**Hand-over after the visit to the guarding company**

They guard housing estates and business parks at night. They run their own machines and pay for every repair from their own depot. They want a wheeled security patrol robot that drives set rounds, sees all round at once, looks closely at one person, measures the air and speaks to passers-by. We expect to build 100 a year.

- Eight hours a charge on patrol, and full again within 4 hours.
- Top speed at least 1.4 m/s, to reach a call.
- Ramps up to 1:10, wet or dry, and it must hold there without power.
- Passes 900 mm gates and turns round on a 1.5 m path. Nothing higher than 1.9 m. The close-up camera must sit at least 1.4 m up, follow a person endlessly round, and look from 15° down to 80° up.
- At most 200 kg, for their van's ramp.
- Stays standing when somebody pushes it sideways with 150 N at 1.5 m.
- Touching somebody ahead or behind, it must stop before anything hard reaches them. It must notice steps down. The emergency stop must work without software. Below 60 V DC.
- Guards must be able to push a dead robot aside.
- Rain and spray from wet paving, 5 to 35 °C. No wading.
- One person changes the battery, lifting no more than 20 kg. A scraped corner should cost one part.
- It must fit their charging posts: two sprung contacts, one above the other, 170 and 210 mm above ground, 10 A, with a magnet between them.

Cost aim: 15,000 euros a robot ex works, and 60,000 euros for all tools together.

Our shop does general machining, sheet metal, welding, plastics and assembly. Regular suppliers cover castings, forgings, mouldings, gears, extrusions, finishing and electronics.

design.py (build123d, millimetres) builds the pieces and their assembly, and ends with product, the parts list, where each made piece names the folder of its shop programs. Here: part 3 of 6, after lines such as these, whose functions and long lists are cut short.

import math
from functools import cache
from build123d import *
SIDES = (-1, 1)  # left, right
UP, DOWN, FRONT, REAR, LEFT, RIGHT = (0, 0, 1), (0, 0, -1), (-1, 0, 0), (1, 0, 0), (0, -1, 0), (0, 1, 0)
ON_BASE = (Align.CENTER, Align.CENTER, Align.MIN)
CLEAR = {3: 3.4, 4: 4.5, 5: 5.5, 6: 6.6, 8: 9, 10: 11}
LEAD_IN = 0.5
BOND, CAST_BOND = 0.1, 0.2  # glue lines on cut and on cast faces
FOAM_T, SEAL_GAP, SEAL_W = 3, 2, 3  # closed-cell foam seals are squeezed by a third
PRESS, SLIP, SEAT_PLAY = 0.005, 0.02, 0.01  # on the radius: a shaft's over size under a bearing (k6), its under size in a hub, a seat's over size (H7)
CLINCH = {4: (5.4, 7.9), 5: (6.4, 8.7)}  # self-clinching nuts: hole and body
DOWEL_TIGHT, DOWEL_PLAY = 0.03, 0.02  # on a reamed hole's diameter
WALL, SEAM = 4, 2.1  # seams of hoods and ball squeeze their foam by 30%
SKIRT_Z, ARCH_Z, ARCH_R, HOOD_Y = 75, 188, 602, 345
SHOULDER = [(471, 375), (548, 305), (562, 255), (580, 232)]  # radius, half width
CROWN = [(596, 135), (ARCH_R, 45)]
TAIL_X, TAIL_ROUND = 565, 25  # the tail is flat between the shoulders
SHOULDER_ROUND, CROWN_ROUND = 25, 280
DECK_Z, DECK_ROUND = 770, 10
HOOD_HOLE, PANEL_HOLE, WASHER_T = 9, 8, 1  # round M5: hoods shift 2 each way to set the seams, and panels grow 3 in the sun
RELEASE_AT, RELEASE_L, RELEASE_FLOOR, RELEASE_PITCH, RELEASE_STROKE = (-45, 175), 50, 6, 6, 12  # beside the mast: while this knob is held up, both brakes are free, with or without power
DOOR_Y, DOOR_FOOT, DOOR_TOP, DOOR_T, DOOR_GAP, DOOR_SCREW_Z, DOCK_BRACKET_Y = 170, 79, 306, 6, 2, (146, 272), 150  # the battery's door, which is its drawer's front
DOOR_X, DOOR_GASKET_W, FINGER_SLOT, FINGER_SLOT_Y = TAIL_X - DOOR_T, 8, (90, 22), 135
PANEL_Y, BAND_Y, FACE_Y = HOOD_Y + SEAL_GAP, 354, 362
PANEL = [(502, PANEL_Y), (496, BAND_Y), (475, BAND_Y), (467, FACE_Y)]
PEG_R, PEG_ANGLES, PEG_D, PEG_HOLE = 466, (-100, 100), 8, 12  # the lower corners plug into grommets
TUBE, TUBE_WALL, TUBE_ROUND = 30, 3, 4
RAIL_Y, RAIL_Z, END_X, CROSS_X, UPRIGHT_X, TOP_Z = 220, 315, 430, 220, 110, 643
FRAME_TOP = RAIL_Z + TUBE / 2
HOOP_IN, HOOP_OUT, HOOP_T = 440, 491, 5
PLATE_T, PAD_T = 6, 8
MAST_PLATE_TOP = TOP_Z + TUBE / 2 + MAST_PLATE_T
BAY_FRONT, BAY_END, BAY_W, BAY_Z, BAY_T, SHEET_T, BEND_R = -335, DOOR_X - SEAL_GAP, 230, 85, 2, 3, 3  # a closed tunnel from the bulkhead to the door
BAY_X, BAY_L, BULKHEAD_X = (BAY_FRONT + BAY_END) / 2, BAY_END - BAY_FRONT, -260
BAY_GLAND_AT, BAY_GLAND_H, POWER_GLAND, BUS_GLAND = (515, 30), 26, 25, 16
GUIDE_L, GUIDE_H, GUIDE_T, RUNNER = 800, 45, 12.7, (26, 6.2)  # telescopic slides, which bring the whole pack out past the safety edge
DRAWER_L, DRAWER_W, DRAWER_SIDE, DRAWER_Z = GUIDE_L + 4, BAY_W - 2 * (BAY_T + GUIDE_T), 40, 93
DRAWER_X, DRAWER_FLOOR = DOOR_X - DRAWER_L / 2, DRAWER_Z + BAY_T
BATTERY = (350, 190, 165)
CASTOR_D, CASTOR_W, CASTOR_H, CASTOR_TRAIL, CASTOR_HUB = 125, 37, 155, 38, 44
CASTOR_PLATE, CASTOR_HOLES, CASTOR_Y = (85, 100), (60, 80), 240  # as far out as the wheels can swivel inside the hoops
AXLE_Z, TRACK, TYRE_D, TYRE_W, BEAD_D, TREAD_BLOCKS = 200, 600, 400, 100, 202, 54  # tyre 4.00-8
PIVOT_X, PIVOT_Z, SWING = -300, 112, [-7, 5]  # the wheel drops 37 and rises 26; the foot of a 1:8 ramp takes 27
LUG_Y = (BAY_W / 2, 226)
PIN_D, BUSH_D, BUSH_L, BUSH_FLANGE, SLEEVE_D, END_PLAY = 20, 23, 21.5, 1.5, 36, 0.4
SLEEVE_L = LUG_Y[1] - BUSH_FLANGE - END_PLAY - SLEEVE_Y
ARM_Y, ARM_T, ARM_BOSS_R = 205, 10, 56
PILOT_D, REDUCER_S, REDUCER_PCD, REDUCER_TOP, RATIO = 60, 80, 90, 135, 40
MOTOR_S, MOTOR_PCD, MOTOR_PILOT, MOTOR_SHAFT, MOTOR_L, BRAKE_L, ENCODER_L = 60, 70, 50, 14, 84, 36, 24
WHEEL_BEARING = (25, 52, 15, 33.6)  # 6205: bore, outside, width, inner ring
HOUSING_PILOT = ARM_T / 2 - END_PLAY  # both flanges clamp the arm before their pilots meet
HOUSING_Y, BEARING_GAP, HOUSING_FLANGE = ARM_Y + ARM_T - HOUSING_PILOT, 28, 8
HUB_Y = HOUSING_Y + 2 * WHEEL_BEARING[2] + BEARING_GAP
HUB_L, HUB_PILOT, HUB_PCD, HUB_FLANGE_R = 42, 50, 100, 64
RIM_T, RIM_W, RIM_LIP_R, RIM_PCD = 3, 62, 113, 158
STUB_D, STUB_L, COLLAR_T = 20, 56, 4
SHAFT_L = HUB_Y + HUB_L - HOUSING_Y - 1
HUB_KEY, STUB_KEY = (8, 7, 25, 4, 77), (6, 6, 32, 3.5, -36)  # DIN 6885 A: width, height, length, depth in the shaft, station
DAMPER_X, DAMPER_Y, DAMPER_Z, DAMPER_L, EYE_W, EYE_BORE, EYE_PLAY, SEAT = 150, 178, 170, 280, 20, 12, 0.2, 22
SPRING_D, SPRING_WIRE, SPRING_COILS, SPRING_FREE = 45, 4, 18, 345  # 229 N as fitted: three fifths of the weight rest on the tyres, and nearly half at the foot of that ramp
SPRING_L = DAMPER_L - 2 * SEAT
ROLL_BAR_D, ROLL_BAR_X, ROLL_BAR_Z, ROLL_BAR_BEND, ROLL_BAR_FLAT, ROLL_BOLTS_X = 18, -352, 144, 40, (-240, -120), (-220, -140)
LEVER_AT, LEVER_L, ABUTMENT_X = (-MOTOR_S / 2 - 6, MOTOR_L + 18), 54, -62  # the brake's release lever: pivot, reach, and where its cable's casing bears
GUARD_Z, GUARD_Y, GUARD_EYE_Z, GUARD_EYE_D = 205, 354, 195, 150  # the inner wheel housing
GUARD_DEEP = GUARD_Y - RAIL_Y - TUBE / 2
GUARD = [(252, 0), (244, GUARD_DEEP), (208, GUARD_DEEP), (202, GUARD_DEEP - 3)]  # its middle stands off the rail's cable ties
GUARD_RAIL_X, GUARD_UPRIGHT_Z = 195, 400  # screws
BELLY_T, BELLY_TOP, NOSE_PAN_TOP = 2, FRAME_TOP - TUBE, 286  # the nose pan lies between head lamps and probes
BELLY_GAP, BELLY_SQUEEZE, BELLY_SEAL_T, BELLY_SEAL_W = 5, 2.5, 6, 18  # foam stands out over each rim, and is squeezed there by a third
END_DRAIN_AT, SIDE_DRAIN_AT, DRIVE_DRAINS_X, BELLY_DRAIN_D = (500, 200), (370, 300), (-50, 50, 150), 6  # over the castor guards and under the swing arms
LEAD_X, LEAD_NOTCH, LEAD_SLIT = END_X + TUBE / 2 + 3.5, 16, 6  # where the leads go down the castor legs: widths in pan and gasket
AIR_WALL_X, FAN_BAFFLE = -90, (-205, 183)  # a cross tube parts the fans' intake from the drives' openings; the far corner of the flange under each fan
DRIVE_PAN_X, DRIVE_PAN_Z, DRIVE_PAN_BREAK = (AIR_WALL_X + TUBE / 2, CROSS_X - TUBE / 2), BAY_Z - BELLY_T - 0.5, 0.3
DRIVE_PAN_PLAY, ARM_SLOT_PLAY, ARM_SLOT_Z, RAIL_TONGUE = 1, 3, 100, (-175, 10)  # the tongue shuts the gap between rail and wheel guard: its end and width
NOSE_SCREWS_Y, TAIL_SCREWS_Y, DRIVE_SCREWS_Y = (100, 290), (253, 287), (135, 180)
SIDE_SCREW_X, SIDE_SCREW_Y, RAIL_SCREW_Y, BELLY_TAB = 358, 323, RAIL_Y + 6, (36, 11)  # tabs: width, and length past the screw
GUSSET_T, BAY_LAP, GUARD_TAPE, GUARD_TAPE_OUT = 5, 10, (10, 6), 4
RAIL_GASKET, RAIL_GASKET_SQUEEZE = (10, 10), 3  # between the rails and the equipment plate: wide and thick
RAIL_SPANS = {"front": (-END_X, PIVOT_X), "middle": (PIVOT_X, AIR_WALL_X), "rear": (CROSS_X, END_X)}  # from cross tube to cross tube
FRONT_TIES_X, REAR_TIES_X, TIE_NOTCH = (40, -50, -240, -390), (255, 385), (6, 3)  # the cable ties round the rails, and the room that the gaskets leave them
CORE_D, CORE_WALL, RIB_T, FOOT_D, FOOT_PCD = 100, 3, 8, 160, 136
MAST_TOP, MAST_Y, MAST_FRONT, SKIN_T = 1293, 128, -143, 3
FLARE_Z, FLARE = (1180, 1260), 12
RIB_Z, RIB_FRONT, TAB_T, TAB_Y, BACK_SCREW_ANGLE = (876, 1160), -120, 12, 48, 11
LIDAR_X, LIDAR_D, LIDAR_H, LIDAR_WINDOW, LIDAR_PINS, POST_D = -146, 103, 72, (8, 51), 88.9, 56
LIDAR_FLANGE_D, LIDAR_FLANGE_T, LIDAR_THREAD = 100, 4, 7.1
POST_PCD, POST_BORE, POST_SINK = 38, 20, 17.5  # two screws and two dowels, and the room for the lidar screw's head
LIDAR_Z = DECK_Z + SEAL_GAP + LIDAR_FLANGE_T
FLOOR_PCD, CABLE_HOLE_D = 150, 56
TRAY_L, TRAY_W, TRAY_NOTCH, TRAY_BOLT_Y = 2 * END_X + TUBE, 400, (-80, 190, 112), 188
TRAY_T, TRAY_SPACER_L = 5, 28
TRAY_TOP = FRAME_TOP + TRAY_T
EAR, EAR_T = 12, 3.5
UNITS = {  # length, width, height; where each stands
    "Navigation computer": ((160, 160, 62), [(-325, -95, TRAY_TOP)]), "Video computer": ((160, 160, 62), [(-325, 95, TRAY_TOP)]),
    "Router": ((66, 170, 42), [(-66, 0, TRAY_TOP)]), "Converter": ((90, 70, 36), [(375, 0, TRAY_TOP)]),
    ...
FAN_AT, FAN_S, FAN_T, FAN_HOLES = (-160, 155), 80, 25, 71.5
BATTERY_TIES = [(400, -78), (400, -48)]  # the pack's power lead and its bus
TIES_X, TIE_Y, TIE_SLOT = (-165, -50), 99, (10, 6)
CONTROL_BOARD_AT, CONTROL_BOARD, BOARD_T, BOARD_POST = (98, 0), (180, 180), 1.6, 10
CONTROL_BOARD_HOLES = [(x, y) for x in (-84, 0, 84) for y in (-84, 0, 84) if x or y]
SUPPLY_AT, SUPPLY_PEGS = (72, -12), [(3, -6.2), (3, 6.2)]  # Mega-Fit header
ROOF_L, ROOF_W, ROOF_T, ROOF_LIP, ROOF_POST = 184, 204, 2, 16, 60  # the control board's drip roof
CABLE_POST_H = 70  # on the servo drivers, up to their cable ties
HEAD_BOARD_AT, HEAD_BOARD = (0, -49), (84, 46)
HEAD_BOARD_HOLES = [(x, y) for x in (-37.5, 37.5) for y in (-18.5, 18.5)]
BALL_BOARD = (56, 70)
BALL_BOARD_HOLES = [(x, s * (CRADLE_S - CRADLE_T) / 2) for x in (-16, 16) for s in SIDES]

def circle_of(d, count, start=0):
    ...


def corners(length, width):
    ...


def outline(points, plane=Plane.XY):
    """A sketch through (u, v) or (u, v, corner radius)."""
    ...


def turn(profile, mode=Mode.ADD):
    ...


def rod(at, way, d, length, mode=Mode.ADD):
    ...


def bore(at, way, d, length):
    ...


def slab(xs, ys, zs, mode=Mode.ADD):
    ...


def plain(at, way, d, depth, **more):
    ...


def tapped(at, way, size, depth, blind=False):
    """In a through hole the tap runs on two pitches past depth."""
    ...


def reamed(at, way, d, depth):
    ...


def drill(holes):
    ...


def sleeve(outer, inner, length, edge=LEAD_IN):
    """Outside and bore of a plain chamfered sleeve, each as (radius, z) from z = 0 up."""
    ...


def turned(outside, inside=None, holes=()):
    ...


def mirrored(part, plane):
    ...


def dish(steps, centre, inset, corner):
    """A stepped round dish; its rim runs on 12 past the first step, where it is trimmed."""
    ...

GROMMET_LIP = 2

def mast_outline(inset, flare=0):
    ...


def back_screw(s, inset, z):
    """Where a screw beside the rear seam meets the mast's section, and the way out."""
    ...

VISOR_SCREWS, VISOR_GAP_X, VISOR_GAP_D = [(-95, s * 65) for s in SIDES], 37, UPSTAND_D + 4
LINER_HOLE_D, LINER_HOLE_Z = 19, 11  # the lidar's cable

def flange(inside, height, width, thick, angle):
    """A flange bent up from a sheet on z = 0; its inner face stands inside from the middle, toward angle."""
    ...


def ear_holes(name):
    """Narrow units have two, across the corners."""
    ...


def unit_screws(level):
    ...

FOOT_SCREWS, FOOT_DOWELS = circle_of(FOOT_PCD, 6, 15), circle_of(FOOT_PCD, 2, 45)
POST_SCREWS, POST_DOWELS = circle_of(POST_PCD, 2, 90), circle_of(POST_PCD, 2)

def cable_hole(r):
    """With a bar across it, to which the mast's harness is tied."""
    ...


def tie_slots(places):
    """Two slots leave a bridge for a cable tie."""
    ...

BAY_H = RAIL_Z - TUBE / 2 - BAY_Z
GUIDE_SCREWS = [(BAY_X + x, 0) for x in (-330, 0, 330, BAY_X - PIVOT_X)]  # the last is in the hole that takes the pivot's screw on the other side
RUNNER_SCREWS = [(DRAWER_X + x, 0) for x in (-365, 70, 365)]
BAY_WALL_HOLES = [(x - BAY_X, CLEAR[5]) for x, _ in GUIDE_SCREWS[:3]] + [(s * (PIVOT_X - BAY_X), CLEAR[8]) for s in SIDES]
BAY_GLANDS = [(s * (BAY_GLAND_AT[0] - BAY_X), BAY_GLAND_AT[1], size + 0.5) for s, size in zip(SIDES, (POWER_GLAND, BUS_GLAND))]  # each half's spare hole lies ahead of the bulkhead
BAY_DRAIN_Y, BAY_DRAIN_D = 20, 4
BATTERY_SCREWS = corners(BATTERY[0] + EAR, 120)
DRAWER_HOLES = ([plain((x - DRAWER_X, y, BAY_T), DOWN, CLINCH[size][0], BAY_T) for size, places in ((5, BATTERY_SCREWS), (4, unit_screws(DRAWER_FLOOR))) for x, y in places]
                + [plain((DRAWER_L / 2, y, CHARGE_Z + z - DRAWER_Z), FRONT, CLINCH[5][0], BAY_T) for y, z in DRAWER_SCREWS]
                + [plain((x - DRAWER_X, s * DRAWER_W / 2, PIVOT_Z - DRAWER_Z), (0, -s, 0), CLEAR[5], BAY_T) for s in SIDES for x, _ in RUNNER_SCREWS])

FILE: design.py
DRAWER_FLANGES = [(DRAWER_W / 2 - BAY_T, DRAWER_L - 40, 90), (DRAWER_W / 2 - BAY_T, DRAWER_L - 40, 270), (DRAWER_L / 2 - BAY_T, DRAWER_W - 40, 0)]  # inside, width, direction


def bay_section(inset):
    """The tunnel seen from its end, about its middle."""
    with BuildSketch(mode=Mode.PRIVATE) as section:
        RectangleRounded(BAY_W - 2 * inset, BAY_H - 2 * inset, max(BEND_R + BAY_T - inset, 1))
    return section.sketch


def make_bay_half():
    """One wall, with half the floor and half the roof; its holes are at both ends, so that it serves on either side."""
    with BuildPart() as half:
        with BuildSketch(Plane.YZ):
            with Locations((0, BAY_H / 2)):
                add(bay_section(0))
                add(bay_section(BAY_T), mode=Mode.SUBTRACT)
            Rectangle(BAY_W, BAY_H, align=Align.MIN, mode=Mode.INTERSECT)
        extrude(amount=BAY_L / 2, both=True)
        for x, d in BAY_WALL_HOLES:
            bore((x, BAY_W / 2, PIVOT_Z - BAY_Z), LEFT, d, BAY_T)
        for x, y, d in BAY_GLANDS:
            bore((x, y, BAY_H), DOWN, d, BAY_T)
        bore((0, BAY_DRAIN_Y, 0), UP, BAY_DRAIN_D, BAY_T)
    return half.part


def make_bulkhead():
    """Braces the bay between the pivots and shuts its front."""
    with BuildPart() as wall:
        extrude(bay_section(BAY_T + BOND), BAY_T)
    return wall.part


def make_door_gasket():
    with BuildPart() as gasket:
        extrude(bay_section((BAY_T - DOOR_GASKET_W) / 2), FOAM_T)
        extrude(bay_section((BAY_T + DOOR_GASKET_W) / 2), FOAM_T, mode=Mode.SUBTRACT)
    return gasket.part


def drawer_base():
    set_back = BAY_T + BEND_R
    with BuildSketch(mode=Mode.PRIVATE) as base:
        RectangleRounded(DRAWER_L - 2 * set_back - 6, DRAWER_W - 2 * set_back - 6, 5)
        Rectangle(DRAWER_L - 40, DRAWER_W - 2 * set_back)
        Rectangle(DRAWER_L / 2 - set_back, DRAWER_W - 40, align=(Align.MIN, Align.CENTER))
    return base.sketch


def make_battery_drawer():
    with BuildPart() as drawer:
        extrude(drawer_base(), BAY_T)
        for inside, width, angle in DRAWER_FLANGES:
            flange(inside, DRAWER_SIDE, width, BAY_T, angle)
        drill(DRAWER_HOLES)
    return drawer.part

FANS = [(FAN_AT[0], s * FAN_AT[1]) for s in SIDES]
FAN_SCREWS = [(x + u, y + v) for x, y in FANS for u, v in corners(FAN_HOLES, FAN_HOLES)]
CONTROL_BOARD_POSTS = [(CONTROL_BOARD_AT[0] + x, CONTROL_BOARD_AT[1] + y) for x, y in CONTROL_BOARD_HOLES]
TRAY_BOLTS = corners(2 * END_X, 2 * TRAY_BOLT_Y)
TRAY_HOLES = ([tapped((x, y, TRAY_T), DOWN, 4, TRAY_T) for x, y in unit_screws(TRAY_TOP) + FAN_SCREWS]
              + [tapped((x, y, TRAY_T), DOWN, 3, TRAY_T) for x, y in CONTROL_BOARD_POSTS])


def make_equipment_plate():
    x0, x1, y0 = TRAY_NOTCH
    edge = [(-TRAY_L / 2, TRAY_W / 2, 5), (x0, TRAY_W / 2, 5), (x0, y0, 15), (x1, y0, 15), (x1, TRAY_W / 2, 5), (TRAY_L / 2, TRAY_W / 2, 5)]
    with BuildPart() as plate:
        with BuildSketch():
            add(outline(edge + [(x, -y, r) for x, y, r in edge[::-1]]))
            for places, d in ((FANS, FAN_S - 4), (TRAY_BOLTS, CLEAR[6])):
                with Locations(places):
                    Circle(d / 2, mode=Mode.SUBTRACT)
            add(tie_slots([(x, s * TIE_Y) for x in TIES_X for s in SIDES] + BATTERY_TIES), mode=Mode.SUBTRACT)
        extrude(amount=TRAY_T)
        drill(TRAY_HOLES)
    return plate.part


ROOF_HOLES = [(x, y) for x, y in CONTROL_BOARD_HOLES if x and y]


def roof_base():
    with BuildSketch(mode=Mode.PRIVATE) as base:
        Rectangle(ROOF_L, ROOF_W - 2 * (ROOF_T + BEND_R))
        with Locations(ROOF_HOLES):
            Circle(CLEAR[3] / 2, mode=Mode.SUBTRACT)
    return base.sketch


def make_board_roof():
    """It is fitted with its lips down."""
    with BuildPart() as roof:
        extrude(roof_base(), ROOF_T)
        for angle in (90, 270):
            flange(ROOF_W / 2 - ROOF_T, ROOF_LIP, ROOF_L, ROOF_T, angle)
    return roof.part


def bare_board(size, holes):
    with BuildPart() as board:
        with BuildSketch():
            Rectangle(*size)
            with Locations(holes):
                Circle(1.6, mode=Mode.SUBTRACT)
        extrude(amount=BOARD_T)
    return board.part


def make_control_board():
    return bare_board(CONTROL_BOARD, CONTROL_BOARD_HOLES + [Vector(SUPPLY_AT) + peg for peg in SUPPLY_PEGS])


def make_head_board():
    return bare_board(HEAD_BOARD, HEAD_BOARD_HOLES)


def make_ball_board():
    return bare_board(BALL_BOARD, BALL_BOARD_HOLES)


# ---- Swing arms, drives and wheels

REDUCER_SCREWS = circle_of(REDUCER_PCD, 4, 45)


def arm_outline():
    nose, tail, waist = PIVOT_Z - AXLE_Z, DAMPER_Z - AXLE_Z, ARM_BOSS_R + 2
    with BuildSketch(mode=Mode.PRIVATE) as arm:
        add(outline([(PIVOT_X - 28, nose + 18, 24), (PIVOT_X - 28, nose - 33, 24), (-45, -waist, 80), (45, -waist, 80),
                     (DAMPER_X + 18, tail - 17, 15), (DAMPER_X + 18, tail + 10, 15), (45, waist, 60), (-45, waist, 80)]))
        with Locations((PIVOT_X, nose)):
            Circle(SLEEVE_D / 2 + 0.15, mode=Mode.SUBTRACT)
        with Locations(REDUCER_SCREWS + [(DAMPER_X, tail)]):
            Circle(CLEAR[8] / 2, mode=Mode.SUBTRACT)
        with Locations([(x, ROLL_BAR_Z - AXLE_Z) for x in ROLL_BOLTS_X]):
            Circle(CLEAR[10] / 2, mode=Mode.SUBTRACT)
    return arm.sketch


def make_swing_arm():
    with BuildPart() as arm:
        extrude(arm_outline(), ARM_T)
        Hole(PILOT_D / 2)  # H7: centres both reducer and bearing housing
    return arm.part


ROLL_BAR_Y, ROLL_BAR_T, ROLL_BAR_W = ARM_Y - ROLL_BAR_D / 2, 0.4 * ROLL_BAR_D, 1.96 * ROLL_BAR_D


def make_anti_roll_bar():
    """Its ends are forged flat, flush with the side that lies on the swing arm."""
    flat, end = ROLL_BAR_FLAT
    neck = flat - 1.2 * ROLL_BAR_D
    with BuildPart() as bar:
        with BuildLine() as path:
            FilletPolyline((neck, -ROLL_BAR_Y), (ROLL_BAR_X, -ROLL_BAR_Y), (ROLL_BAR_X, ROLL_BAR_Y), (neck, ROLL_BAR_Y), radius=ROLL_BAR_BEND)
        with BuildSketch(Plane((neck, -ROLL_BAR_Y, 0), x_dir=RIGHT, z_dir=REAR)):
            Circle(ROLL_BAR_D / 2)
        sweep(path=path.line)
        for s in SIDES:
            with BuildSketch(Plane((neck, s * ROLL_BAR_Y, 0), x_dir=RIGHT, z_dir=REAR)):
                Circle(ROLL_BAR_D / 2)
            with BuildSketch(Plane((flat, s * (ARM_Y - ROLL_BAR_T / 2), 0), x_dir=RIGHT, z_dir=REAR)) as blade:
                Rectangle(ROLL_BAR_T, ROLL_BAR_W)
            loft(ruled=True)
            extrude(blade.sketch, end - flat)
            for x in ROLL_BOLTS_X:
                bore((x, s * ARM_Y, 0), (0, -s, 0), CLEAR[10], ROLL_BAR_T)
    return bar.part


PIVOT_SLEEVE_SHAPE = sleeve(SLEEVE_D, BUSH_D, SLEEVE_L)
PIN_L, PIN_R = LUG_Y[1] + PLATE_T + END_PLAY - LUG_Y[0], PIN_D / 2 - 0.03
PIVOT_PIN_SHAPE = [(PIN_R - 1, 0), (PIN_R, 1), (PIN_R, PIN_L), (12.5, PIN_L), (12.5, PIN_L + 4), (11.5, PIN_L + 5)]
PIVOT_PIN_HOLES = [tapped((0, 0, 0), UP, 8, 17, blind=True)]
DAMPER_SPACE = ARM_Y - DAMPER_Y - EYE_W / 2 - EYE_PLAY
DAMPER_SLEEVE_L = DAMPER_SPACE + EYE_W + 2 * EYE_PLAY
DAMPER_SLEEVE_SHAPE = ([(10, 0), (10, DAMPER_SPACE), (EYE_BORE / 2 - 0.03, DAMPER_SPACE), (EYE_BORE / 2 - 0.03, DAMPER_SLEEVE_L - LEAD_IN), (EYE_BORE / 2 - LEAD_IN, DAMPER_SLEEVE_L)],
                       [(4.2, 0), (4.2, DAMPER_SLEEVE_L)])
SHAFT_R, RACE_R, RACE_W = WHEEL_BEARING[0] / 2, WHEEL_BEARING[1] / 2 + SEAT_PLAY, WHEEL_BEARING[2]
STACK = HUB_Y - HOUSING_Y
BEARING_HOUSING_SHAPE = ([(PILOT_D / 2 - LEAD_IN, 0), (PILOT_D / 2 - 0.03, LEAD_IN), (PILOT_D / 2 - 0.03, HOUSING_PILOT), (ARM_BOSS_R, HOUSING_PILOT), (ARM_BOSS_R, HOUSING_PILOT + HOUSING_FLANGE),
                          (33, HOUSING_PILOT + HOUSING_FLANGE, 3), (33, STACK + 3), (32, STACK + 4)],
                         [(RACE_R + LEAD_IN, 0), (RACE_R, LEAD_IN), (RACE_R, STACK), (22.5, STACK), (22.5, STACK + 4)])
BEARING_HOUSING_HOLES = [plain((x, y, HOUSING_PILOT), UP, CLEAR[8], HOUSING_FLANGE) for x, y in REDUCER_SCREWS]
INNER_SPACER_SHAPE, OUTER_SPACER_SHAPE = sleeve(32, 25.2, BEARING_GAP), sleeve(51.8, 45, BEARING_GAP)
WHEEL_SHAFT_SHAPE = [(STUB_D / 2 - 1, -STUB_L - COLLAR_T), (STUB_D / 2 - 0.02, 1 - STUB_L - COLLAR_T), (STUB_D / 2 - 0.02, -COLLAR_T), (15.5, -COLLAR_T), (15.5, 0),
                     (SHAFT_R + PRESS, 0), (SHAFT_R + PRESS, STACK), (SHAFT_R - SLIP, STACK + LEAD_IN), (SHAFT_R - SLIP, SHAFT_L - 1), (SHAFT_R - 1, SHAFT_L)]
WHEEL_SHAFT_HOLES = [tapped((0, 0, SHAFT_L), DOWN, 8, 19, blind=True)]
HUB_FACE = TRACK / 2 - RIM_T - HUB_Y
HUB_NECK_R = 15.5  # bears on the bearing's inner ring; the keyway cuts right through it
WHEEL_HUB_SHAPE = ([(HUB_NECK_R, 0), (HUB_NECK_R, 2), (21.5, 2), (21.5, HUB_FACE - 12, 3), (HUB_FLANGE_R, HUB_FACE - 12), (HUB_FLANGE_R, HUB_FACE), (HUB_PILOT / 2 - 0.15, HUB_FACE),
                    (HUB_PILOT / 2 - 0.15, HUB_L - 1), (HUB_PILOT / 2 - 1, HUB_L)], sleeve(HUB_PILOT, 2 * SHAFT_R, HUB_L)[1])
HUB_SCREWS, RIM_BOLTS = circle_of(HUB_PCD, 4, 45), circle_of(RIM_PCD, 6, 30)
WHEEL_HUB_HOLES = [tapped((x, y, HUB_FACE), DOWN, 10, 12) for x, y in HUB_SCREWS]
KEYWAY_TO = SHAFT_R + 3.3
HUB_WASHER_T = 5
VALVE_Z = 17
RIM_HOLES = ([plain((x, y, 0), DOWN, CLEAR[10], RIM_T) for x, y in HUB_SCREWS] + [plain((x, y, 0), DOWN, CLEAR[8], RIM_T) for x, y in RIM_BOLTS]
             + [plain((BEAD_D / 2, 0, VALVE_Z - RIM_T), FRONT, 10, 2 * RIM_T)])


def make_pivot_sleeve():
    return turned(*PIVOT_SLEEVE_SHAPE)


def make_pivot_pin():
    return turned(PIVOT_PIN_SHAPE, holes=PIVOT_PIN_HOLES)


def make_damper_sleeve():
    return turned(*DAMPER_SLEEVE_SHAPE)


def make_bearing_housing():
    return turned(*BEARING_HOUSING_SHAPE, BEARING_HOUSING_HOLES)


def make_inner_spacer():
    return turned(*INNER_SPACER_SHAPE)


def make_outer_spacer():
    return turned(*OUTER_SPACER_SHAPE)


KEY_SEATS = [(HUB_KEY, Plane((SHAFT_R - HUB_KEY[3], 0, HUB_KEY[4]), x_dir=UP, z_dir=REAR)), (STUB_KEY, Plane((STUB_D / 2 - STUB_KEY[3], 0, STUB_KEY[4]), x_dir=UP, z_dir=REAR))]


def make_wheel_shaft():
    with BuildPart() as shaft:
        add(turned(WHEEL_SHAFT_SHAPE, holes=WHEEL_SHAFT_HOLES))
        for (width, height, length, _, _), floor in KEY_SEATS:
            with BuildSketch(floor):
                SlotOverall(length, width)
            extrude(amount=height, mode=Mode.SUBTRACT)
    return shaft.part


def make_wheel_hub():
    with BuildPart() as hub:
        add(turned(*WHEEL_HUB_SHAPE, WHEEL_HUB_HOLES))
        slab((0, KEYWAY_TO), (-HUB_KEY[0] / 2, HUB_KEY[0] / 2), (0, HUB_L), Mode.SUBTRACT)
    return hub.part


def make_spring():
    # The room that the coil takes as fitted
    with BuildPart() as spring:
        Cylinder(SPRING_D / 2, SPRING_L, align=ON_BASE)
        Hole(SPRING_D / 2 - SPRING_WIRE)
    return spring.part


def make_hub_washer():
    with BuildPart() as washer:
        Cylinder(20, HUB_WASHER_T, align=ON_BASE)
        Hole(CLEAR[8] / 2)
    return washer.part


def rim_line(out):
    """The rim half's section, out from its mandrel face: disc, bead seat and flared lip."""
    seat, flare = BEAD_D / 2 - RIM_T + out, math.radians(8)
    heel = RIM_W / 2 - out * math.tan(math.pi / 4 - flare / 2)
    lip = RIM_LIP_R + out * math.sin(flare)
    return [(HUB_PILOT / 2, -out), (seat, -out, 6 + out), (seat, heel, 8 - out), (lip, heel + (lip - seat) * math.tan(flare))]


def make_rim_half():
    with BuildPart() as rim:
        turn(rim_line(0) + rim_line(RIM_T)[::-1])
        drill(RIM_HOLES)
    return rim.part


GUARD_SCREWS = [(s * x, z) for s in SIDES for x, z in ((GUARD_RAIL_X, RAIL_Z), (UPRIGHT_X, GUARD_UPRIGHT_Z))]


def guard_form(inset):
    return dish(GUARD, GUARD_Z, inset, 8)


def make_wheel_guard():
    """Shuts the tyre off from the electrics. y is up from the ground, z inward from the rim at the side panel."""
    with BuildPart() as guard:
        add(guard_form(0))
        add(guard_form(SKIN_T), mode=Mode.SUBTRACT)
        slab((-ARCH_R, ARCH_R), (BAY_Z, DECK_Z), (0, GUARD_Y), Mode.INTERSECT)
        bore((0, GUARD_EYE_Z, 0), UP, GUARD_EYE_D, GUARD_Y)
        for at in GUARD_SCREWS:
            bore((*at, GUARD_DEEP), DOWN, PANEL_HOLE, SKIN_T)
    return guard.part


def guard_tape():
    """Foam round the guard above the belly pans. It stands out over the rim, where the side panel squeezes it by a third."""
    (width, thick), (rim, _), (back, deep) = GUARD_TAPE, *GUARD[:2]
    seat = rim - (rim - back) * (width - GUARD_TAPE_OUT) / deep
    with BuildPart() as strip:
        with BuildSketch():
            with Locations((0, GUARD_Z)):
                Circle(seat + thick)
                Circle(seat, mode=Mode.SUBTRACT)
            add(patch((-ARCH_R, ARCH_R), (BELLY_TOP + BELLY_SEAL_T, DECK_Z)), mode=Mode.INTERSECT)
        extrude(amount=width, dir=DOWN)
    return strip.part


# ---- Belly pans. On those at the ends and corners, x points to the robot's nearer end and y outward

END_IN, END_OUT, RAIL_OUT = END_X - TUBE / 2, END_X + TUBE / 2, RAIL_Y + TUBE / 2
NOSE_FLANGE = (-END_OUT - BELLY_T, FRAME_TOP - TUBE_ROUND - NOSE_PAN_TOP + BELLY_T, 2 * (HOOD_Y - BELLY_GAP))  # inside, height, width
NOSE_PAN_SCREWS = [(s * y, RAIL_Z - NOSE_PAN_TOP + BELLY_T) for s in SIDES for y in NOSE_SCREWS_Y]
SIDE_PAN_SCREWS = [(SIDE_SCREW_X, RAIL_SCREW_Y), (END_X, SIDE_SCREW_Y)]
TAIL_PAN_SCREWS = [(END_X, y) for y in TAIL_SCREWS_Y]
DRIVE_PAN_SCREWS = [(x, y) for x in (AIR_WALL_X, CROSS_X) for y in DRIVE_SCREWS_Y] + [(AIR_WALL_X, RAIL_SCREW_Y)]
DRIVE_PAN_HOLES = [(at, PANEL_HOLE) for at in DRIVE_PAN_SCREWS] + [((x, ARM_Y + ARM_T / 2), BELLY_DRAIN_D) for x in DRIVE_DRAINS_X]
ARM_SLOT = (ARM_Y - ARM_SLOT_PLAY, ARM_Y + ARM_T + ARM_SLOT_PLAY)


def patch(xs, ys):
    return outline([(xs[0], ys[0]), (xs[1], ys[0]), (xs[1], ys[1]), (xs[0], ys[1])])


def grown(sketch, amount):
    with BuildSketch(mode=Mode.PRIVATE) as larger:
        add(sketch)
        offset(amount=amount, kind=Kind.INTERSECTION)
    return larger.sketch


def gasket_reach(r, pan_top, centre=ARCH_Z):
    """x at which a circle of the arch or wheel guard meets the middle of a pan's gasket."""
    return math.sqrt(r ** 2 - (pan_top + BELLY_SEAL_T / 2 - centre) ** 2)


def hood_room(pan_top, bounds):
    """The inside of the arch, seen from above."""
    skin = [SHOULDER[0], *[(*p, SHOULDER_ROUND) for p in SHOULDER[1:]], *[(*p, CROWN_ROUND) for p in CROWN]]
    right = [(0, SHOULDER[0][1])] + [(gasket_reach(r, pan_top), y, *corner) for r, y, *corner in skin]
    with BuildSketch(mode=Mode.PRIVATE) as room:
        add(grown(outline([(x, -y, *corner) for x, y, *corner in right] + right[::-1]), -WALL))
        add(bounds, mode=Mode.INTERSECT)
    return room.sketch


def nose_room():
    return hood_room(NOSE_PAN_TOP, patch((END_OUT, ARCH_R), (-HOOD_Y, HOOD_Y)))


def tail_room():
    """It ends at the dock bracket, and steps in for the battery's door."""
    inner, door, back = DOCK_BRACKET_Y + ARM_T, DOOR_Y + DOOR_GAP, TAIL_X - WALL
    return hood_room(BELLY_TOP, outline([(END_OUT, inner), (DOOR_X, inner), (DOOR_X, door), (back, door + BELLY_SEAL_W), (back, HOOD_Y), (END_OUT, HOOD_Y)]))


def side_room():
    """Between wheel guard, side rail, cross tube and side panel."""
    outer, inner = (gasket_reach(r, BELLY_TOP, GUARD_Z) for r, _ in GUARD[:2])
    return outline([(inner, RAIL_OUT), (END_IN, RAIL_OUT), (END_IN, FACE_Y - WALL), (outer, FACE_Y - WALL)])


def lead_ways(width):
    """Open toward the legs, so that a pan slides over leads that are laid."""
    with BuildSketch(mode=Mode.PRIVATE) as ways:
        for s in SIDES:
            SlotCenterPoint((END_X, s * RAIL_Y), (LEAD_X, s * RAIL_Y), width)
    return ways.sketch


def tie_ways(stations):
    with BuildSketch(mode=Mode.PRIVATE) as ways:
        with Locations([(x, RAIL_Y) for x in stations]):
            Rectangle(TIE_NOTCH[0], TUBE + 2 * TIE_NOTCH[1])
    return ways.sketch


def gasket_rim(room):
    with BuildSketch(mode=Mode.PRIVATE) as rim:
        add(grown(room, BELLY_SQUEEZE))
        add(grown(room, -BELLY_SEAL_W), mode=Mode.SUBTRACT)
    return rim.sketch


def nose_pan_base():
    with BuildSketch(mode=Mode.PRIVATE) as base:
        add(grown(nose_room(), -BELLY_GAP))
        split(bisect_by=Plane.YZ.offset(END_OUT + BELLY_T + BEND_R))
        with Locations([(END_DRAIN_AT[0], s * END_DRAIN_AT[1]) for s in SIDES]):
            Circle(BELLY_DRAIN_D / 2, mode=Mode.SUBTRACT)
    return base.sketch


def make_nose_pan():
    """Its flange is screwed to the face of the front cross tube."""
    with BuildPart() as pan:
        extrude(nose_pan_base(), BELLY_T, dir=UP)
        flange(*NOSE_FLANGE, BELLY_T, 180)
        extrude(lead_ways(LEAD_NOTCH), NOSE_FLANGE[1], dir=UP, mode=Mode.SUBTRACT)
        for y, z in NOSE_PAN_SCREWS:
            bore((END_OUT, y, z), REAR, PANEL_HOLE, BELLY_T)
    return pan.part


def make_nose_gasket():
    """It keeps off the pan's bend, and reaches through the flange's notches to the legs."""
    bend = END_OUT + BELLY_T + BEND_R
    with BuildPart() as gasket:
        with BuildSketch():
            add(gasket_rim(nose_room()))
            split(bisect_by=Plane.YZ.offset(bend))
            with Locations([(bend, s * RAIL_Y) for s in SIDES]):
                Rectangle(2 * (bend - END_OUT + BELLY_SQUEEZE), LEAD_NOTCH)
            add(lead_ways(LEAD_SLIT), mode=Mode.SUBTRACT)
        extrude(amount=BELLY_SEAL_T, dir=UP)
    return gasket.part


def make_tail_pan():
    past = BELLY_TAB[1]
    with BuildPart() as pan:
        with BuildSketch():
            add(grown(tail_room(), -BELLY_GAP))
            with Locations((END_X - past, sum(TAIL_SCREWS_Y) / 2)):
                RectangleRounded(TUBE + past, TAIL_SCREWS_Y[1] - TAIL_SCREWS_Y[0] + 2 * past, 5, align=(Align.MIN, Align.CENTER))
            add(lead_ways(LEAD_NOTCH), mode=Mode.SUBTRACT)
            for places, d in ((TAIL_PAN_SCREWS, PANEL_HOLE), (END_DRAIN_AT, BELLY_DRAIN_D)):
                with Locations(places):
                    Circle(d / 2, mode=Mode.SUBTRACT)
        extrude(amount=BELLY_T, dir=UP)
    return pan.part


def make_tail_gasket():
    with BuildPart() as gasket:
        extrude(gasket_rim(tail_room()), BELLY_SEAL_T, dir=UP)
        extrude(lead_ways(LEAD_SLIT), BELLY_SEAL_T, dir=UP, mode=Mode.SUBTRACT)
    return gasket.part


def make_tail_gusset():
    """Lies on the bay's roof and shuts the way to the dock bracket; it drains down the inside of the door."""
    with BuildPart() as gusset:
        extrude(patch((END_OUT, BAY_END), (BAY_W / 2 - BAY_LAP, DOCK_BRACKET_Y)), GUSSET_T, dir=UP)
    return gusset.part


def make_side_pan():
    """One tab lies under the rail, between pivot lug and cable tie, and one under the cross tube."""
    width, past = BELLY_TAB
    with BuildPart() as pan:
        with BuildSketch():
            add(grown(side_room(), -BELLY_GAP))
            with Locations((SIDE_SCREW_X, RAIL_SCREW_Y - past)):
                RectangleRounded(width, TUBE + past, 5, align=(Align.CENTER, Align.MIN))
            with Locations((END_X + past, SIDE_SCREW_Y)):
                RectangleRounded(TUBE + past, width, 5, align=(Align.MAX, Align.CENTER))
            for places, d in ((SIDE_PAN_SCREWS, PANEL_HOLE), (SIDE_DRAIN_AT, BELLY_DRAIN_D)):
                with Locations(places):
                    Circle(d / 2, mode=Mode.SUBTRACT)
        extrude(amount=BELLY_T, dir=UP)
    return pan.part


def make_side_gasket():
    """A tongue fills the gap between hoop and side panel."""
    hoop, panel = HOOD_Y + HOOP_T - BELLY_SQUEEZE, FACE_Y - WALL + BELLY_SQUEEZE
    with BuildPart() as gasket:
        with BuildSketch():
            add(gasket_rim(side_room()))
            add(patch((END_IN, gasket_reach(HOOP_IN, BELLY_TOP) + BELLY_SQUEEZE), (HOOD_Y, panel)))
            add(patch((END_IN, gasket_reach(PANEL[-1][0] - WALL, BELLY_TOP)), (hoop, panel)))
            add(tie_ways(map(abs, FRONT_TIES_X + REAR_TIES_X)), mode=Mode.SUBTRACT)
        extrude(amount=BELLY_SEAL_T, dir=UP)
    return gasket.part


def drive_pan_plan():
    """The right pan from above. Its walls stand between bay and wheel guard, and its floor laps under both; the front flange passes the anti-roll bar's bolts on its way up."""
    (front, rear), (baffle_x, baffle_y), (tongue_x, tongue_w) = DRIVE_PAN_X, FAN_BAFFLE, RAIL_TONGUE
    start, end, root, back = front + BAY_LAP, rear - BAY_LAP, front - TUBE, rear + TUBE
    guard = GUARD_Y - GUARD[-1][1]
    inner, outer_front, outer_rear = BAY_W / 2 + DRIVE_PAN_PLAY, guard - DRIVE_PAN_PLAY, RAIL_OUT - DRIVE_PAN_PLAY
    under_bay, under_guard = BAY_W / 2 - BAY_LAP, guard + SKIN_T
    return [(baffle_x, inner, 5), (start, inner), (start, under_bay, 3), (end, under_bay, 3), (end, inner), (back, inner, 5),
            (back, outer_rear, 5), (end, outer_rear), (end, under_guard, 3), (start, under_guard, 3), (start, outer_front),
            (tongue_x, outer_front, 3), (tongue_x, outer_front - tongue_w, 3), (root, outer_front - tongue_w, 3), (root, baffle_y, 3), (baffle_x, baffle_y, 5)]


def make_right_drive_pan():
    """A trough under gearmotor and strut, hung from two cross tubes; the swing arm moves in a slot of its front wall."""
    (front, rear), low, under, wide = DRIVE_PAN_X, DRIVE_PAN_Z, BELLY_TOP - BELLY_T, BEND_R + BELLY_T
    lower = [(FAN_BAFFLE[0], under), (front, under, BEND_R), (front, low, wide), (rear, low, wide), (rear, under, BEND_R), (rear + TUBE, under)]
    upper = [(FAN_BAFFLE[0], BELLY_TOP), (front + BELLY_T, BELLY_TOP, wide), (front + BELLY_T, low + BELLY_T, BEND_R),
             (rear - BELLY_T, low + BELLY_T, BEND_R), (rear - BELLY_T, BELLY_TOP, wide), (rear + TUBE, BELLY_TOP)]
    with BuildPart() as pan:
        extrude(outline(lower + upper[::-1], Plane.XZ), GUARD_Y, dir=RIGHT)
        extrude(outline(drive_pan_plan()), FRAME_TOP, dir=UP, mode=Mode.INTERSECT)
        slab((FAN_BAFFLE[0], front + wide), ARM_SLOT, (ARM_SLOT_Z, FRAME_TOP), Mode.SUBTRACT)
        bend_lines = pan.faces().filter_by(GeomType.CYLINDER).edges().filter_by(Axis.Y)
        chamfer([edge for edge in pan.edges() if edge not in bend_lines and abs(edge.length - BELLY_T) > 0.01], DRIVE_PAN_BREAK)  # a hand can reach its rim
        for at, d in DRIVE_PAN_HOLES:
            bore((*at, 0), UP, d, FRAME_TOP)
    return pan.part


def make_left_drive_pan():
    return mirrored(make_right_drive_pan(), Plane.XZ)


def rail_gasket(span):
    """Stuck on the right rail's inner face; the equipment plate's edge presses it down."""
    (front, rear), (width, thick), face = RAIL_SPANS[span], RAIL_GASKET, RAIL_Y - TUBE / 2
    with BuildPart() as gasket:
        with BuildSketch():
            add(patch((front + TUBE / 2, rear - TUBE / 2), (face - width, face)))
            add(tie_ways(FRONT_TIES_X + REAR_TIES_X), mode=Mode.SUBTRACT)
        extrude(amount=thick, dir=UP)
    return gasket.part


def make_front_rail_gasket():
    return rail_gasket("front")


def make_middle_rail_gasket():
    return rail_gasket("middle")


def make_rear_rail_gasket():
    return rail_gasket("rear")


# ---- Mast core

CORE_L = MAST_TOP - MAST_PLATE_TOP - 2 * RIB_T
RIB_GAP, CAP_GAP = SKIN_T + 0.3, SKIN_T + SEAL_GAP
RIB_HOLES = ([tapped((RIB_FRONT, s * TAB_Y, RIB_T / 2), REAR, 4, 11, blind=True) for s in SIDES]
             + [tapped((x, y, RIB_T), DOWN, 4, RIB_T) for x, y in VISOR_SCREWS]
             + [tapped(at, -out, 4, 11, blind=True) for at, out in (back_screw(s, RIB_GAP, RIB_T / 2) for s in SIDES)])
MAST_CAP_HOLES = [tapped((x, y, RIB_T), DOWN, 6, RIB_T) for x, y in circle_of(FLOOR_PCD, 4)]
LIDAR_POST_L = LIDAR_Z - MAST_PLATE_TOP
LIDAR_POST_SHAPE = ([(POST_D / 2 - LEAD_IN, 0), (POST_D / 2, LEAD_IN), *[(d / 2, LIDAR_POST_L - LIDAR_FLANGE_T) for d in (POST_D, LIDAR_FLANGE_D)], (LIDAR_FLANGE_D / 2, LIDAR_POST_L)],
                    [(POST_BORE / 2, 0), (POST_BORE / 2, POST_SINK), (6, POST_SINK), (6, LIDAR_POST_L)])
LIDAR_POST_HOLES = ([plain((0, s * LIDAR_PINS / 2, LIDAR_POST_L), DOWN, 4, LIDAR_FLANGE_T) for s in SIDES]
                    + [tapped((x, y, 0), UP, 6, 14, blind=True) for x, y in POST_SCREWS] + [reamed((x, y, 0), UP, 6 + DOWEL_PLAY, 12) for x, y in POST_DOWELS])


def make_mast_tube():
    with BuildPart() as tube:
        Cylinder(CORE_D / 2, CORE_L, align=ON_BASE)
        Hole(CORE_D / 2 - CORE_WALL)
    return tube.part


MAST_FOOT_HOLES = [plain((x, y, RIB_T), DOWN, 6.2, RIB_T) for x, y in FOOT_DOWELS]


def make_mast_foot():
    with BuildPart() as foot:
        Cylinder(FOOT_D / 2, RIB_T, align=ON_BASE)
        Hole(CORE_D / 2 - 10)
        with Locations(FOOT_SCREWS):
            Hole(CLEAR[8] / 2)
        drill(MAST_FOOT_HOLES)
    return foot.part


def make_mast_rib():
    with BuildPart() as rib:
        extrude(mast_outline(RIB_GAP), RIB_T)
        split(bisect_by=Plane.YZ.offset(RIB_FRONT))
        Hole(CORE_D / 2 + 0.2)
        with Locations(FOOT_SCREWS):
            Hole(9)  # a long driver reaches the foot's screws
        drill(RIB_HOLES)
    return rib.part


def make_mast_cap():
    with BuildPart() as cap:
        extrude(mast_outline(CAP_GAP, FLARE), RIB_T)
        split(bisect_by=Plane.YZ.offset(MAST_FRONT))
        extrude(cable_hole(CABLE_HOLE_D / 2 + 2), RIB_T, mode=Mode.SUBTRACT)
        with Locations(FOOT_SCREWS):
            Hole(7)
        drill(MAST_CAP_HOLES)
    return cap.part


def make_lidar_post():
    return turned(*LIDAR_POST_SHAPE, LIDAR_POST_HOLES)


def make_lidar_gasket():
    return ring(POST_D + 20, POST_D + 2, FOAM_T)


# ---- Standard parts. Screws that meet the weather are stainless; those in tapped metal are set with medium thread locker

ACROSS_FLATS = {3: 5.5, 4: 7, 5: 8, 6: 10, 8: 13, 10: 16}


def hexagon(across, z, height, mode=Mode.ADD):
    extrude(outline(circle_of(across / math.cos(math.pi / 6), 6), Plane.XY.offset(z)), height, dir=UP, mode=mode)


@cache
def screw(standard, d, length):
    with BuildPart() as piece:
        cap = {5: 8.5}.get(d, ACROSS_FLATS.get(d, 1.5 * d)) / 2
        head = {"ISO4762": [(d / 2, 0), (cap, 0), (cap, 0.9 * d), (cap - 0.1 * d, d)],
                "ISO7380": [(d / 2, 0), (0.9 * d, 0), (0.9 * d, 0.1 * d), (0.72 * d, 0.38 * d), (0.4 * d, 0.55 * d)],
                "TAPPING": [(d / 2, 0), (0.95 * d, 0), (0.95 * d, 0.45 * d), (0.6 * d, 0.8 * d)],
                "ISO10642": [(d / 2, -0.62 * d), (1.12 * d, 0)], "ISO4026": [(d / 2, 0)]}[standard]
        turn([(0, -length), (0.4 * d, -length), (d / 2, 0.1 * d - length), *head, (0, head[-1][1])])
        hexagon(0.6 * d, head[-1][1] - 0.4 * d, d, Mode.SUBTRACT)
    return piece.part


def washer_screw(length, across):
    with BuildPart() as piece:
        rod((0, 0, 0), UP, across, WASHER_T)
        with Locations((0, 0, WASHER_T)):
            add(screw("ISO7380", 5, length))
    return piece.part


def lock_nut(d):
    flats, height = {4: (3.2, 5), 6: (5.2, 7), 8: (6.8, 9.2), 10: (8.4, 11.4)}[d]
    with BuildPart() as nut:
        hexagon(ACROSS_FLATS[d], 0, flats)
        turn([(0, flats), (0.47 * ACROSS_FLATS[d], flats), (0.4 * ACROSS_FLATS[d], height), (0, height)])
        Hole(d / 2)
    return nut.part


def make_flange_nut():
    with BuildPart() as nut:
        add(lock_nut(8))
        add(ring(17.9, 8, 1.6))
    return nut.part


def ring(outer, inner, length, start=0):
    with BuildPart() as piece:
        rod((0, 0, start), UP, outer, length)
        if inner:
            bore((0, 0, start), UP, inner, length)
    return piece.part


def inner_ring(bearing):
    return ring(bearing[3], bearing[0], bearing[2])


def outer_ring(bearing):
    return ring(bearing[1], bearing[3] + 0.4, bearing[2])


def standoff(d, length):
    with BuildPart() as post:
        hexagon(ACROSS_FLATS[d], 0, length)
        rod((0, 0, 0), DOWN, d, 6)
        bore((0, 0, length), DOWN, d, 2 * d + 1)
    return post.part


def parallel_key(key):
    with BuildPart() as piece:
        with BuildSketch():
            SlotOverall(key[2], key[0])
        extrude(amount=key[1])
    return piece.part


def block(length, width, height, corner=1):
    with BuildPart() as piece:
        with BuildSketch():
            RectangleRounded(length, width, corner)
        extrude(amount=height)
    return piece.part


def make_pivot_bush():
    return turned([(15, -BUSH_FLANGE), (15, 0), (BUSH_D / 2, 0), (BUSH_D / 2, BUSH_L - BUSH_FLANGE)], [(PIN_D / 2 + 0.02, -BUSH_FLANGE), (PIN_D / 2 + 0.02, BUSH_L - BUSH_FLANGE)])


def clinch_nut(d):
    hole, body = (size / 2 for size in CLINCH[d])
    return turned([(hole, -0.9), (hole, 0), (body, 0), (body, 2)], [(d / 2, -0.9), (d / 2, 2)])


def cable_gland(size, cable):
    dome = size / 2 + 1.5
    with BuildPart() as gland:
        turn([(0, -9), (size / 2, -9), (size / 2, 8), (dome, 8), (dome, BAY_GLAND_H, 5), (0, BAY_GLAND_H)])
        for z, height in ((0, 4), (8, 8)):
            hexagon(size + 4, z, height)
        Hole(cable / 2)
    return gland.part

def make_peg_grommet():
    r, high = PEG_HOLE / 2, HOOP_T + GROMMET_LIP
    return turned([(r, 0), (r, HOOP_T), (r + 3, HOOP_T), (r + 3, high)], [(PEG_D / 2, 0), (PEG_D / 2, high)])


def make_cable_plug():
    r = LINER_HOLE_D / 2
    return turned([(r, -SKIN_T), (r, 0), (r + 1, 0), (r + 1, 1.5)], [(4, -SKIN_T), (2.4, 0), (2.4, 1.5)])


def lip_ring(size):
    """Its lip leans toward the weather, at the top."""
    shaft, seat, width = size[0] / 2, size[1] / 2, size[2]
    return turned([(seat, 0), (seat, width), (seat - 1, width), (seat - 1, 1.2), (shaft + 1.5, 1.2), (shaft + 0.7, width)], [(shaft + 1, 0), (shaft, width - 1), (shaft, width)])


# ---- Bought units: running gear

def make_tyre():
    # Casing, tube and air are one solid
    bead = [(r + 0.1, z + RIM_T - 0.1, *corner) for r, z, *corner in rim_line(RIM_T)[2:]]
    half = [*bead, (146, TYRE_W / 2 + 3, 36), (TYRE_D / 2 - 4, TYRE_W / 2 - 7, 22)]
    with BuildPart() as tyre:
        turn([*half, (TYRE_D / 2, 8), (TYRE_D / 2, -8), *[(r, -z, *corner) for r, z, *corner in half[::-1]]])
        for s in SIDES:
            with BuildSketch(Plane.XY.offset(s * 12)):
                with PolarLocations(TYRE_D / 2, TREAD_BLOCKS, start_angle=s * 90 / TREAD_BLOCKS):
                    Rectangle(34, 7)
            extrude(amount=s * TYRE_W, mode=Mode.SUBTRACT)
    return tyre.part


def make_valve():
    with BuildPart() as valve:
        rod((BEAD_D / 2 + 0.1, 0, VALVE_Z), FRONT, 8, 18)
        rod((BEAD_D / 2 - 13, 0, VALVE_Z), UP, 7, 24)
    return valve.part


CASTOR_AXLE = (CASTOR_TRAIL, 0, CASTOR_D / 2 - CASTOR_H)


def make_castor_plate():
    with BuildPart() as plate:
        with BuildSketch():
            RectangleRounded(*CASTOR_PLATE, 7.5)
            with GridLocations(*CASTOR_HOLES, 2, 2):
                Circle(CLEAR[8] / 2, mode=Mode.SUBTRACT)
        extrude(amount=-3)
        turn([(0, -3), (23, -3), (29, -8), (6, -8), (6, -17.2), (9, -17.2), (6, -20), (0, -20)])  # upper race and king pin
    return plate.part


def make_castor_fork():
    x, _, z = CASTOR_AXLE
    with BuildPart() as fork:
        extrude(outline([(-32, -14), (32, -14), (x + 16, z - 13, 12), (x - 9, z - 13, 12), (-32, -25)], Plane.XZ), CASTOR_HUB / 2 + 3, both=True)
        slab((-CASTOR_D, CASTOR_D), (-CASTOR_HUB / 2, CASTOR_HUB / 2), (-CASTOR_H, -17), Mode.SUBTRACT)
        turn([(0, -14), (32, -14), (29, -8.2), (0, -8.2)])  # lower race
        bore((0, 0, 0), DOWN, 12.2, 20)
        rod((x, -CASTOR_HUB / 2, z), RIGHT, 10, CASTOR_HUB)
        for s in SIDES:
            rod((x, s * (CASTOR_HUB / 2 + 3), z), (0, s, 0), 16, 6.5)
    return fork.part


def make_castor_wheel():
    half = [(5.1, CASTOR_HUB / 2 - 0.2), (11, CASTOR_HUB / 2 - 0.2), (11, 7), (41, 7), (44, CASTOR_W / 2), (CASTOR_D / 2, CASTOR_W / 2, 6)]
    with BuildPart() as wheel:
        turn(half + [(r, -z, *corner) for r, z, *corner in half[::-1]])
    return wheel.part


MOTOR_SCREWS = circle_of(MOTOR_PCD, 4, 45)
GLAND_X, GLAND_L = 41, 16  # glands seal and grip the motor's two cables


def make_reducer_case():
    with BuildPart() as case:
        with BuildSketch():
            RectangleRounded(REDUCER_S, REDUCER_S, 4)
        extrude(amount=-REDUCER_S)
        rod((0, 0, 0), UP, PILOT_D - 0.06, ARM_T / 2)
        rod((0, REDUCER_S / 2, -REDUCER_S / 2), RIGHT, 70, REDUCER_TOP - REDUCER_S / 2 - 20)  # planetary stages
        with Locations((0, REDUCER_TOP - 10, -REDUCER_S / 2)):
            Box(MOTOR_S + 2, 20, MOTOR_S + 2)
        bore((0, 0, 0), UP, 45, ARM_T)
        bore((0, 0, 0), DOWN, 35.1, REDUCER_S)
        bore((0, 0, 12.1 - REDUCER_S / 2), UP, 66, 8.2)
        for x, y in REDUCER_SCREWS:
            bore((x, y, 0), DOWN, 8, 16)
        for d, depth in ((MOTOR_PILOT + 0.05, 3.5), (24.1, REDUCER_TOP - 10)):
            bore((0, REDUCER_TOP, -REDUCER_S / 2), LEFT, d, depth)
        for x, z in MOTOR_SCREWS:
            bore((x, REDUCER_TOP, z - REDUCER_S / 2), LEFT, 5, 14)
    return case.part


def make_reducer_output():
    with BuildPart() as output:
        rod((0, 0, 0), DOWN, 35, REDUCER_S)
        rod((0, 0, 12.2 - REDUCER_S / 2), UP, 64, 8)  # crown wheel
        bore((0, 0, 0), DOWN, STUB_D, REDUCER_S)
        slab((0, STUB_D / 2 + 2.8), (-STUB_KEY[0] / 2, STUB_KEY[0] / 2), (-REDUCER_S, 0), Mode.SUBTRACT)
    return output.part


def make_reducer_input():
    with BuildPart() as coupling:
        rod((0, 0, -5), DOWN, 24, REDUCER_TOP - 22.8)
        bore((0, 0, -5), DOWN, MOTOR_SHAFT, 26)
    return coupling.part


def motor_section(start, length):
    """A length of the motor's body, with its corners cut back for the flange's screws."""
    with BuildPart() as body:
        with BuildSketch(Plane.XY.offset(start)):
            Rectangle(MOTOR_S, MOTOR_S)
            with Locations(corners(MOTOR_S, MOTOR_S)):
                RectangleRounded(22, 22, 5, mode=Mode.SUBTRACT)
            Circle(MOTOR_SHAFT / 2 + 0.05, mode=Mode.SUBTRACT)
        extrude(amount=length)
    return body.part


def make_motor_stator():
    with BuildPart() as stator:
        add(motor_section(0, MOTOR_L))
        add(block(MOTOR_S, MOTOR_S, 7, 3))
        rod((0, 0, 0), DOWN, MOTOR_PILOT, 3)
        slab((MOTOR_S / 2, GLAND_X + 11), (-12, 12), (MOTOR_L - GLAND_L - 24, MOTOR_L - GLAND_L))
        rod((GLAND_X, 0, MOTOR_L), DOWN, 19, GLAND_L)
        Hole(MOTOR_SHAFT / 2 + 0.05)
        bore((0, 0, 14), UP, 31, MOTOR_L)
        with Locations(MOTOR_SCREWS):
            Hole(CLEAR[5] / 2)
    return stator.part


def make_motor_rotor():
    with BuildPart() as rotor:
        rod((0, 0, -30), UP, MOTOR_SHAFT, 40 + MOTOR_L + BRAKE_L)
        rod((0, 0, 14.2), UP, 30, MOTOR_L - 14.4)
    return rotor.part


def make_motor_brake():
    x, z = LEVER_AT
    with BuildPart() as brake:
        add(motor_section(MOTOR_L, BRAKE_L))
        slab((ABUTMENT_X, -MOTOR_S / 2), (-7, 7), (z - 12, z - 8))  # the cable's abutment
        slab((ABUTMENT_X, ABUTMENT_X + 4), (-7, 7), (z - 12, z + LEVER_L + 7))
        bore((ABUTMENT_X, 0, z + LEVER_L), REAR, 2.5, 4)
        for s in SIDES:  # the lever's fork
            slab((x - 5, -MOTOR_S / 2), (s * 4.1, s * 7), (z - 8, z + 5))
        rod((x, -7, z), RIGHT, 4, 14)
    return brake.part


def make_brake_lever():
    # The brake's own springs bring it back
    x, z = LEVER_AT
    with BuildPart() as lever:
        rod((x, -4, z), RIGHT, 10, 8)
        slab((x - 2, x + 2), (-4, 4), (z, z + LEVER_L + 5))
        bore((x, -4, z), RIGHT, 4.1, 8)
        bore((x - 2, 0, z + LEVER_L), REAR, 2, 4)
    return lever.part


def make_motor_encoder():
    with BuildPart() as encoder:
        add(motor_section(MOTOR_L + BRAKE_L, ENCODER_L))
        rod((0, 0, MOTOR_L + BRAKE_L + ENCODER_L), DOWN, 20, 4)
        rod((0, 0, MOTOR_L + BRAKE_L + ENCODER_L), UP, 13, GLAND_L)
    return encoder.part


def damper_stroke(swing):
    """How much the damper lengthens when the wheel rises by that many degrees."""
    eye = Vector(DAMPER_X - PIVOT_X, DAMPER_Z - PIVOT_Z)
    return (eye + Vector(0, DAMPER_L) - eye.rotate(Axis.Z, swing)).length - DAMPER_L


DAMPER_TRAVEL = [-damper_stroke(end) for end in SWING]
PISTON = (170, 178)  # above the lower eye, with its rubber end stops
SPRING_BORE = SPRING_D - 2 * SPRING_WIRE


def damper_eye(z, way, seat):
    rod((0, -EYE_W / 2, z), RIGHT, 26, EYE_W)
    turn([(r, z + way * h) for r, h in ((0, 10), (8, 10), (14, SEAT - 6), (14, SEAT - 4), (seat, SEAT - 4), (seat, SEAT), (SPRING_BORE / 2 - 0.5, SEAT), (SPRING_BORE / 2 - 1, SEAT + 6), (0, SEAT + 6))])
    bore((0, -EYE_W / 2, z), RIGHT, EYE_BORE + 0.04, EYE_W)


def make_damper_body():
    low, high = PISTON[0] + DAMPER_TRAVEL[0], PISTON[1] + DAMPER_TRAVEL[1]
    with BuildPart() as body:
        damper_eye(DAMPER_L, -1, SPRING_D / 2 + 1)
        rod((0, 0, low - 12), UP, 31, DAMPER_L - SEAT - low + 12)
        bore((0, 0, low), UP, 24.1, high - low)
        bore((0, 0, low), DOWN, 10.1, 12)
    return body.part


def make_damper_seat():
    with BuildPart() as seat:
        rod((0, 0, SEAT), DOWN, SPRING_D + 2, 4)
        with BuildSketch(Plane.XY.offset(SEAT)):
            SlotCenterPoint((SPRING_D / 2, 0), (0, 0), 14.2)
        extrude(amount=-4, mode=Mode.SUBTRACT)
    return seat.part


def make_damper_rod():
    with BuildPart() as piston:
        damper_eye(0, 1, 7)
        rod((0, 0, SEAT), UP, 10, PISTON[0] - SEAT)
        rod((0, 0, PISTON[0]), UP, 24, PISTON[1] - PISTON[0])
    return piston.part


SLIDE_END = Plane.YZ.offset(DRAWER_X - DRAWER_L / 2)


def runner_section(play):
    with BuildSketch(SLIDE_END, mode=Mode.PRIVATE) as section:
        with Locations((0, GUIDE_T - RUNNER[1] / 2)):
            SlotOverall(RUNNER[0] + 2 * play, RUNNER[1] + 2 * play)
    return section.sketch


def make_drawer_guide():
    # z points away from the bay's wall. Outer member, middle member and balls are one solid
    with BuildPart() as guide:
        with BuildSketch(SLIDE_END):
            RectangleRounded(GUIDE_H, GUIDE_T - 1, 3, align=(Align.CENTER, Align.MIN))
        extrude(amount=GUIDE_L)
        extrude(runner_section(BOND), GUIDE_L, mode=Mode.SUBTRACT)
        with Locations(GUIDE_SCREWS):
            Hole(5 / 2)
    return guide.part


def make_drawer_runner():
    with BuildPart() as runner:
        extrude(runner_section(0), GUIDE_L)
        with Locations(RUNNER_SCREWS):
            Hole(5 / 2)
    return runner.part


RELEASE_SLIDER = (RELEASE_FLOOR - RELEASE_L, RELEASE_FLOOR - RELEASE_L + 6)  # the knob's foot, in which both wires end


def make_release_collar():
    floor, roof = RELEASE_SLIDER[0], RELEASE_SLIDER[1] + RELEASE_STROKE
    return turned([(8, -RELEASE_L), (8, 0), (12, 0), (12, 6, 2), (3.05, 6), (3.05, roof), (5.05, roof), (5.05, floor), (0, floor)], [(0, -RELEASE_L)],
                  [plain((0, s * RELEASE_PITCH / 2, floor), DOWN, 2, RELEASE_FLOOR) for s in SIDES])


def make_release_knob():
    low, high = RELEASE_SLIDER
    return turned([(5, low), (5, high), (3, high), (3, 16), (16, 21, 2), (16, 30, 4), (0, 30)], [(0, low)])


# ---- Bought units: electrics and sensors

def boxed_unit(name, fins=0):
    length, width, height = UNITS[name][0]
    with BuildPart() as unit:
        add(block(length, width, height, 4))
        add(block(length + 2 * EAR, width, EAR_T, 3))
        with Locations(ear_holes(name)):
            Hole(CLEAR[4] / 2)
        if fins:
            with Locations((0, 0, height)):
                with GridLocations(0, width / (fins + 1), 1, fins):
                    Box(length, width / (2 * fins), 20, mode=Mode.SUBTRACT)
    return unit.part


DRIVER_CABLES = {"motor": (-48, 10), "encoder": (-18, 5.4)}  # along the driver, and diameter


def make_servo_driver():
    top = UNITS["Servo driver"][0][2]
    with BuildPart() as driver:
        add(boxed_unit("Servo driver"))
        for x, d in DRIVER_CABLES.values():  # cable supports
            slab((x - 6, x + 6), (16, 19), (top, top + CABLE_POST_H - 6))
            slab((x - 6, x + 6), (d / 2, 19), (top + CABLE_POST_H - 9, top + CABLE_POST_H - 6))
            slab((x - 6, x + 6), (d / 2, d / 2 + 3), (top + CABLE_POST_H - 9, top + CABLE_POST_H + 8))
    return driver.part


def make_battery():
    with BuildPart() as battery:
        add(block(*BATTERY, 10))
        fillet(battery.edges().group_by(Axis.Z)[-1], 4)
        add(block(BATTERY[0] + 2 * EAR, 140, EAR_T, 4))
        with Locations(BATTERY_SCREWS):
            Hole(CLEAR[5] / 2)
        for s in SIDES:
            rod((BATTERY[0] / 2, s * 25, 85), REAR, 24, 10)  # the holders of the main fuse and of the charge fuse
    return battery.part


def make_fuse_block():
    with BuildPart() as unit:
        add(boxed_unit("Fuse block"))
        with BuildSketch(Plane.XY.offset(UNITS["Fuse block"][0][2])):  # its three blade fuses
            with Locations((0, 11)):
                with GridLocations(0, 9, 1, 3):
                    Rectangle(19, 5)
        extrude(amount=6)
    return unit.part


def make_fan():
    with BuildPart() as fan:
        with BuildSketch():
            RectangleRounded(FAN_S, FAN_S, 4)
            Circle(FAN_S / 2 - 2, mode=Mode.SUBTRACT)
            with GridLocations(FAN_HOLES, FAN_HOLES, 2, 2):
                Circle(CLEAR[4] / 2, mode=Mode.SUBTRACT)
            Circle(16)
        extrude(amount=FAN_T)
        with BuildSketch(Plane.XY.offset(FAN_T)):  # finger guard
            with GridLocations(8, 0, 9, 1):
                Rectangle(2, FAN_S)
            Circle(FAN_S / 2 - 1, mode=Mode.INTERSECT)
        extrude(amount=-2)
    return fan.part
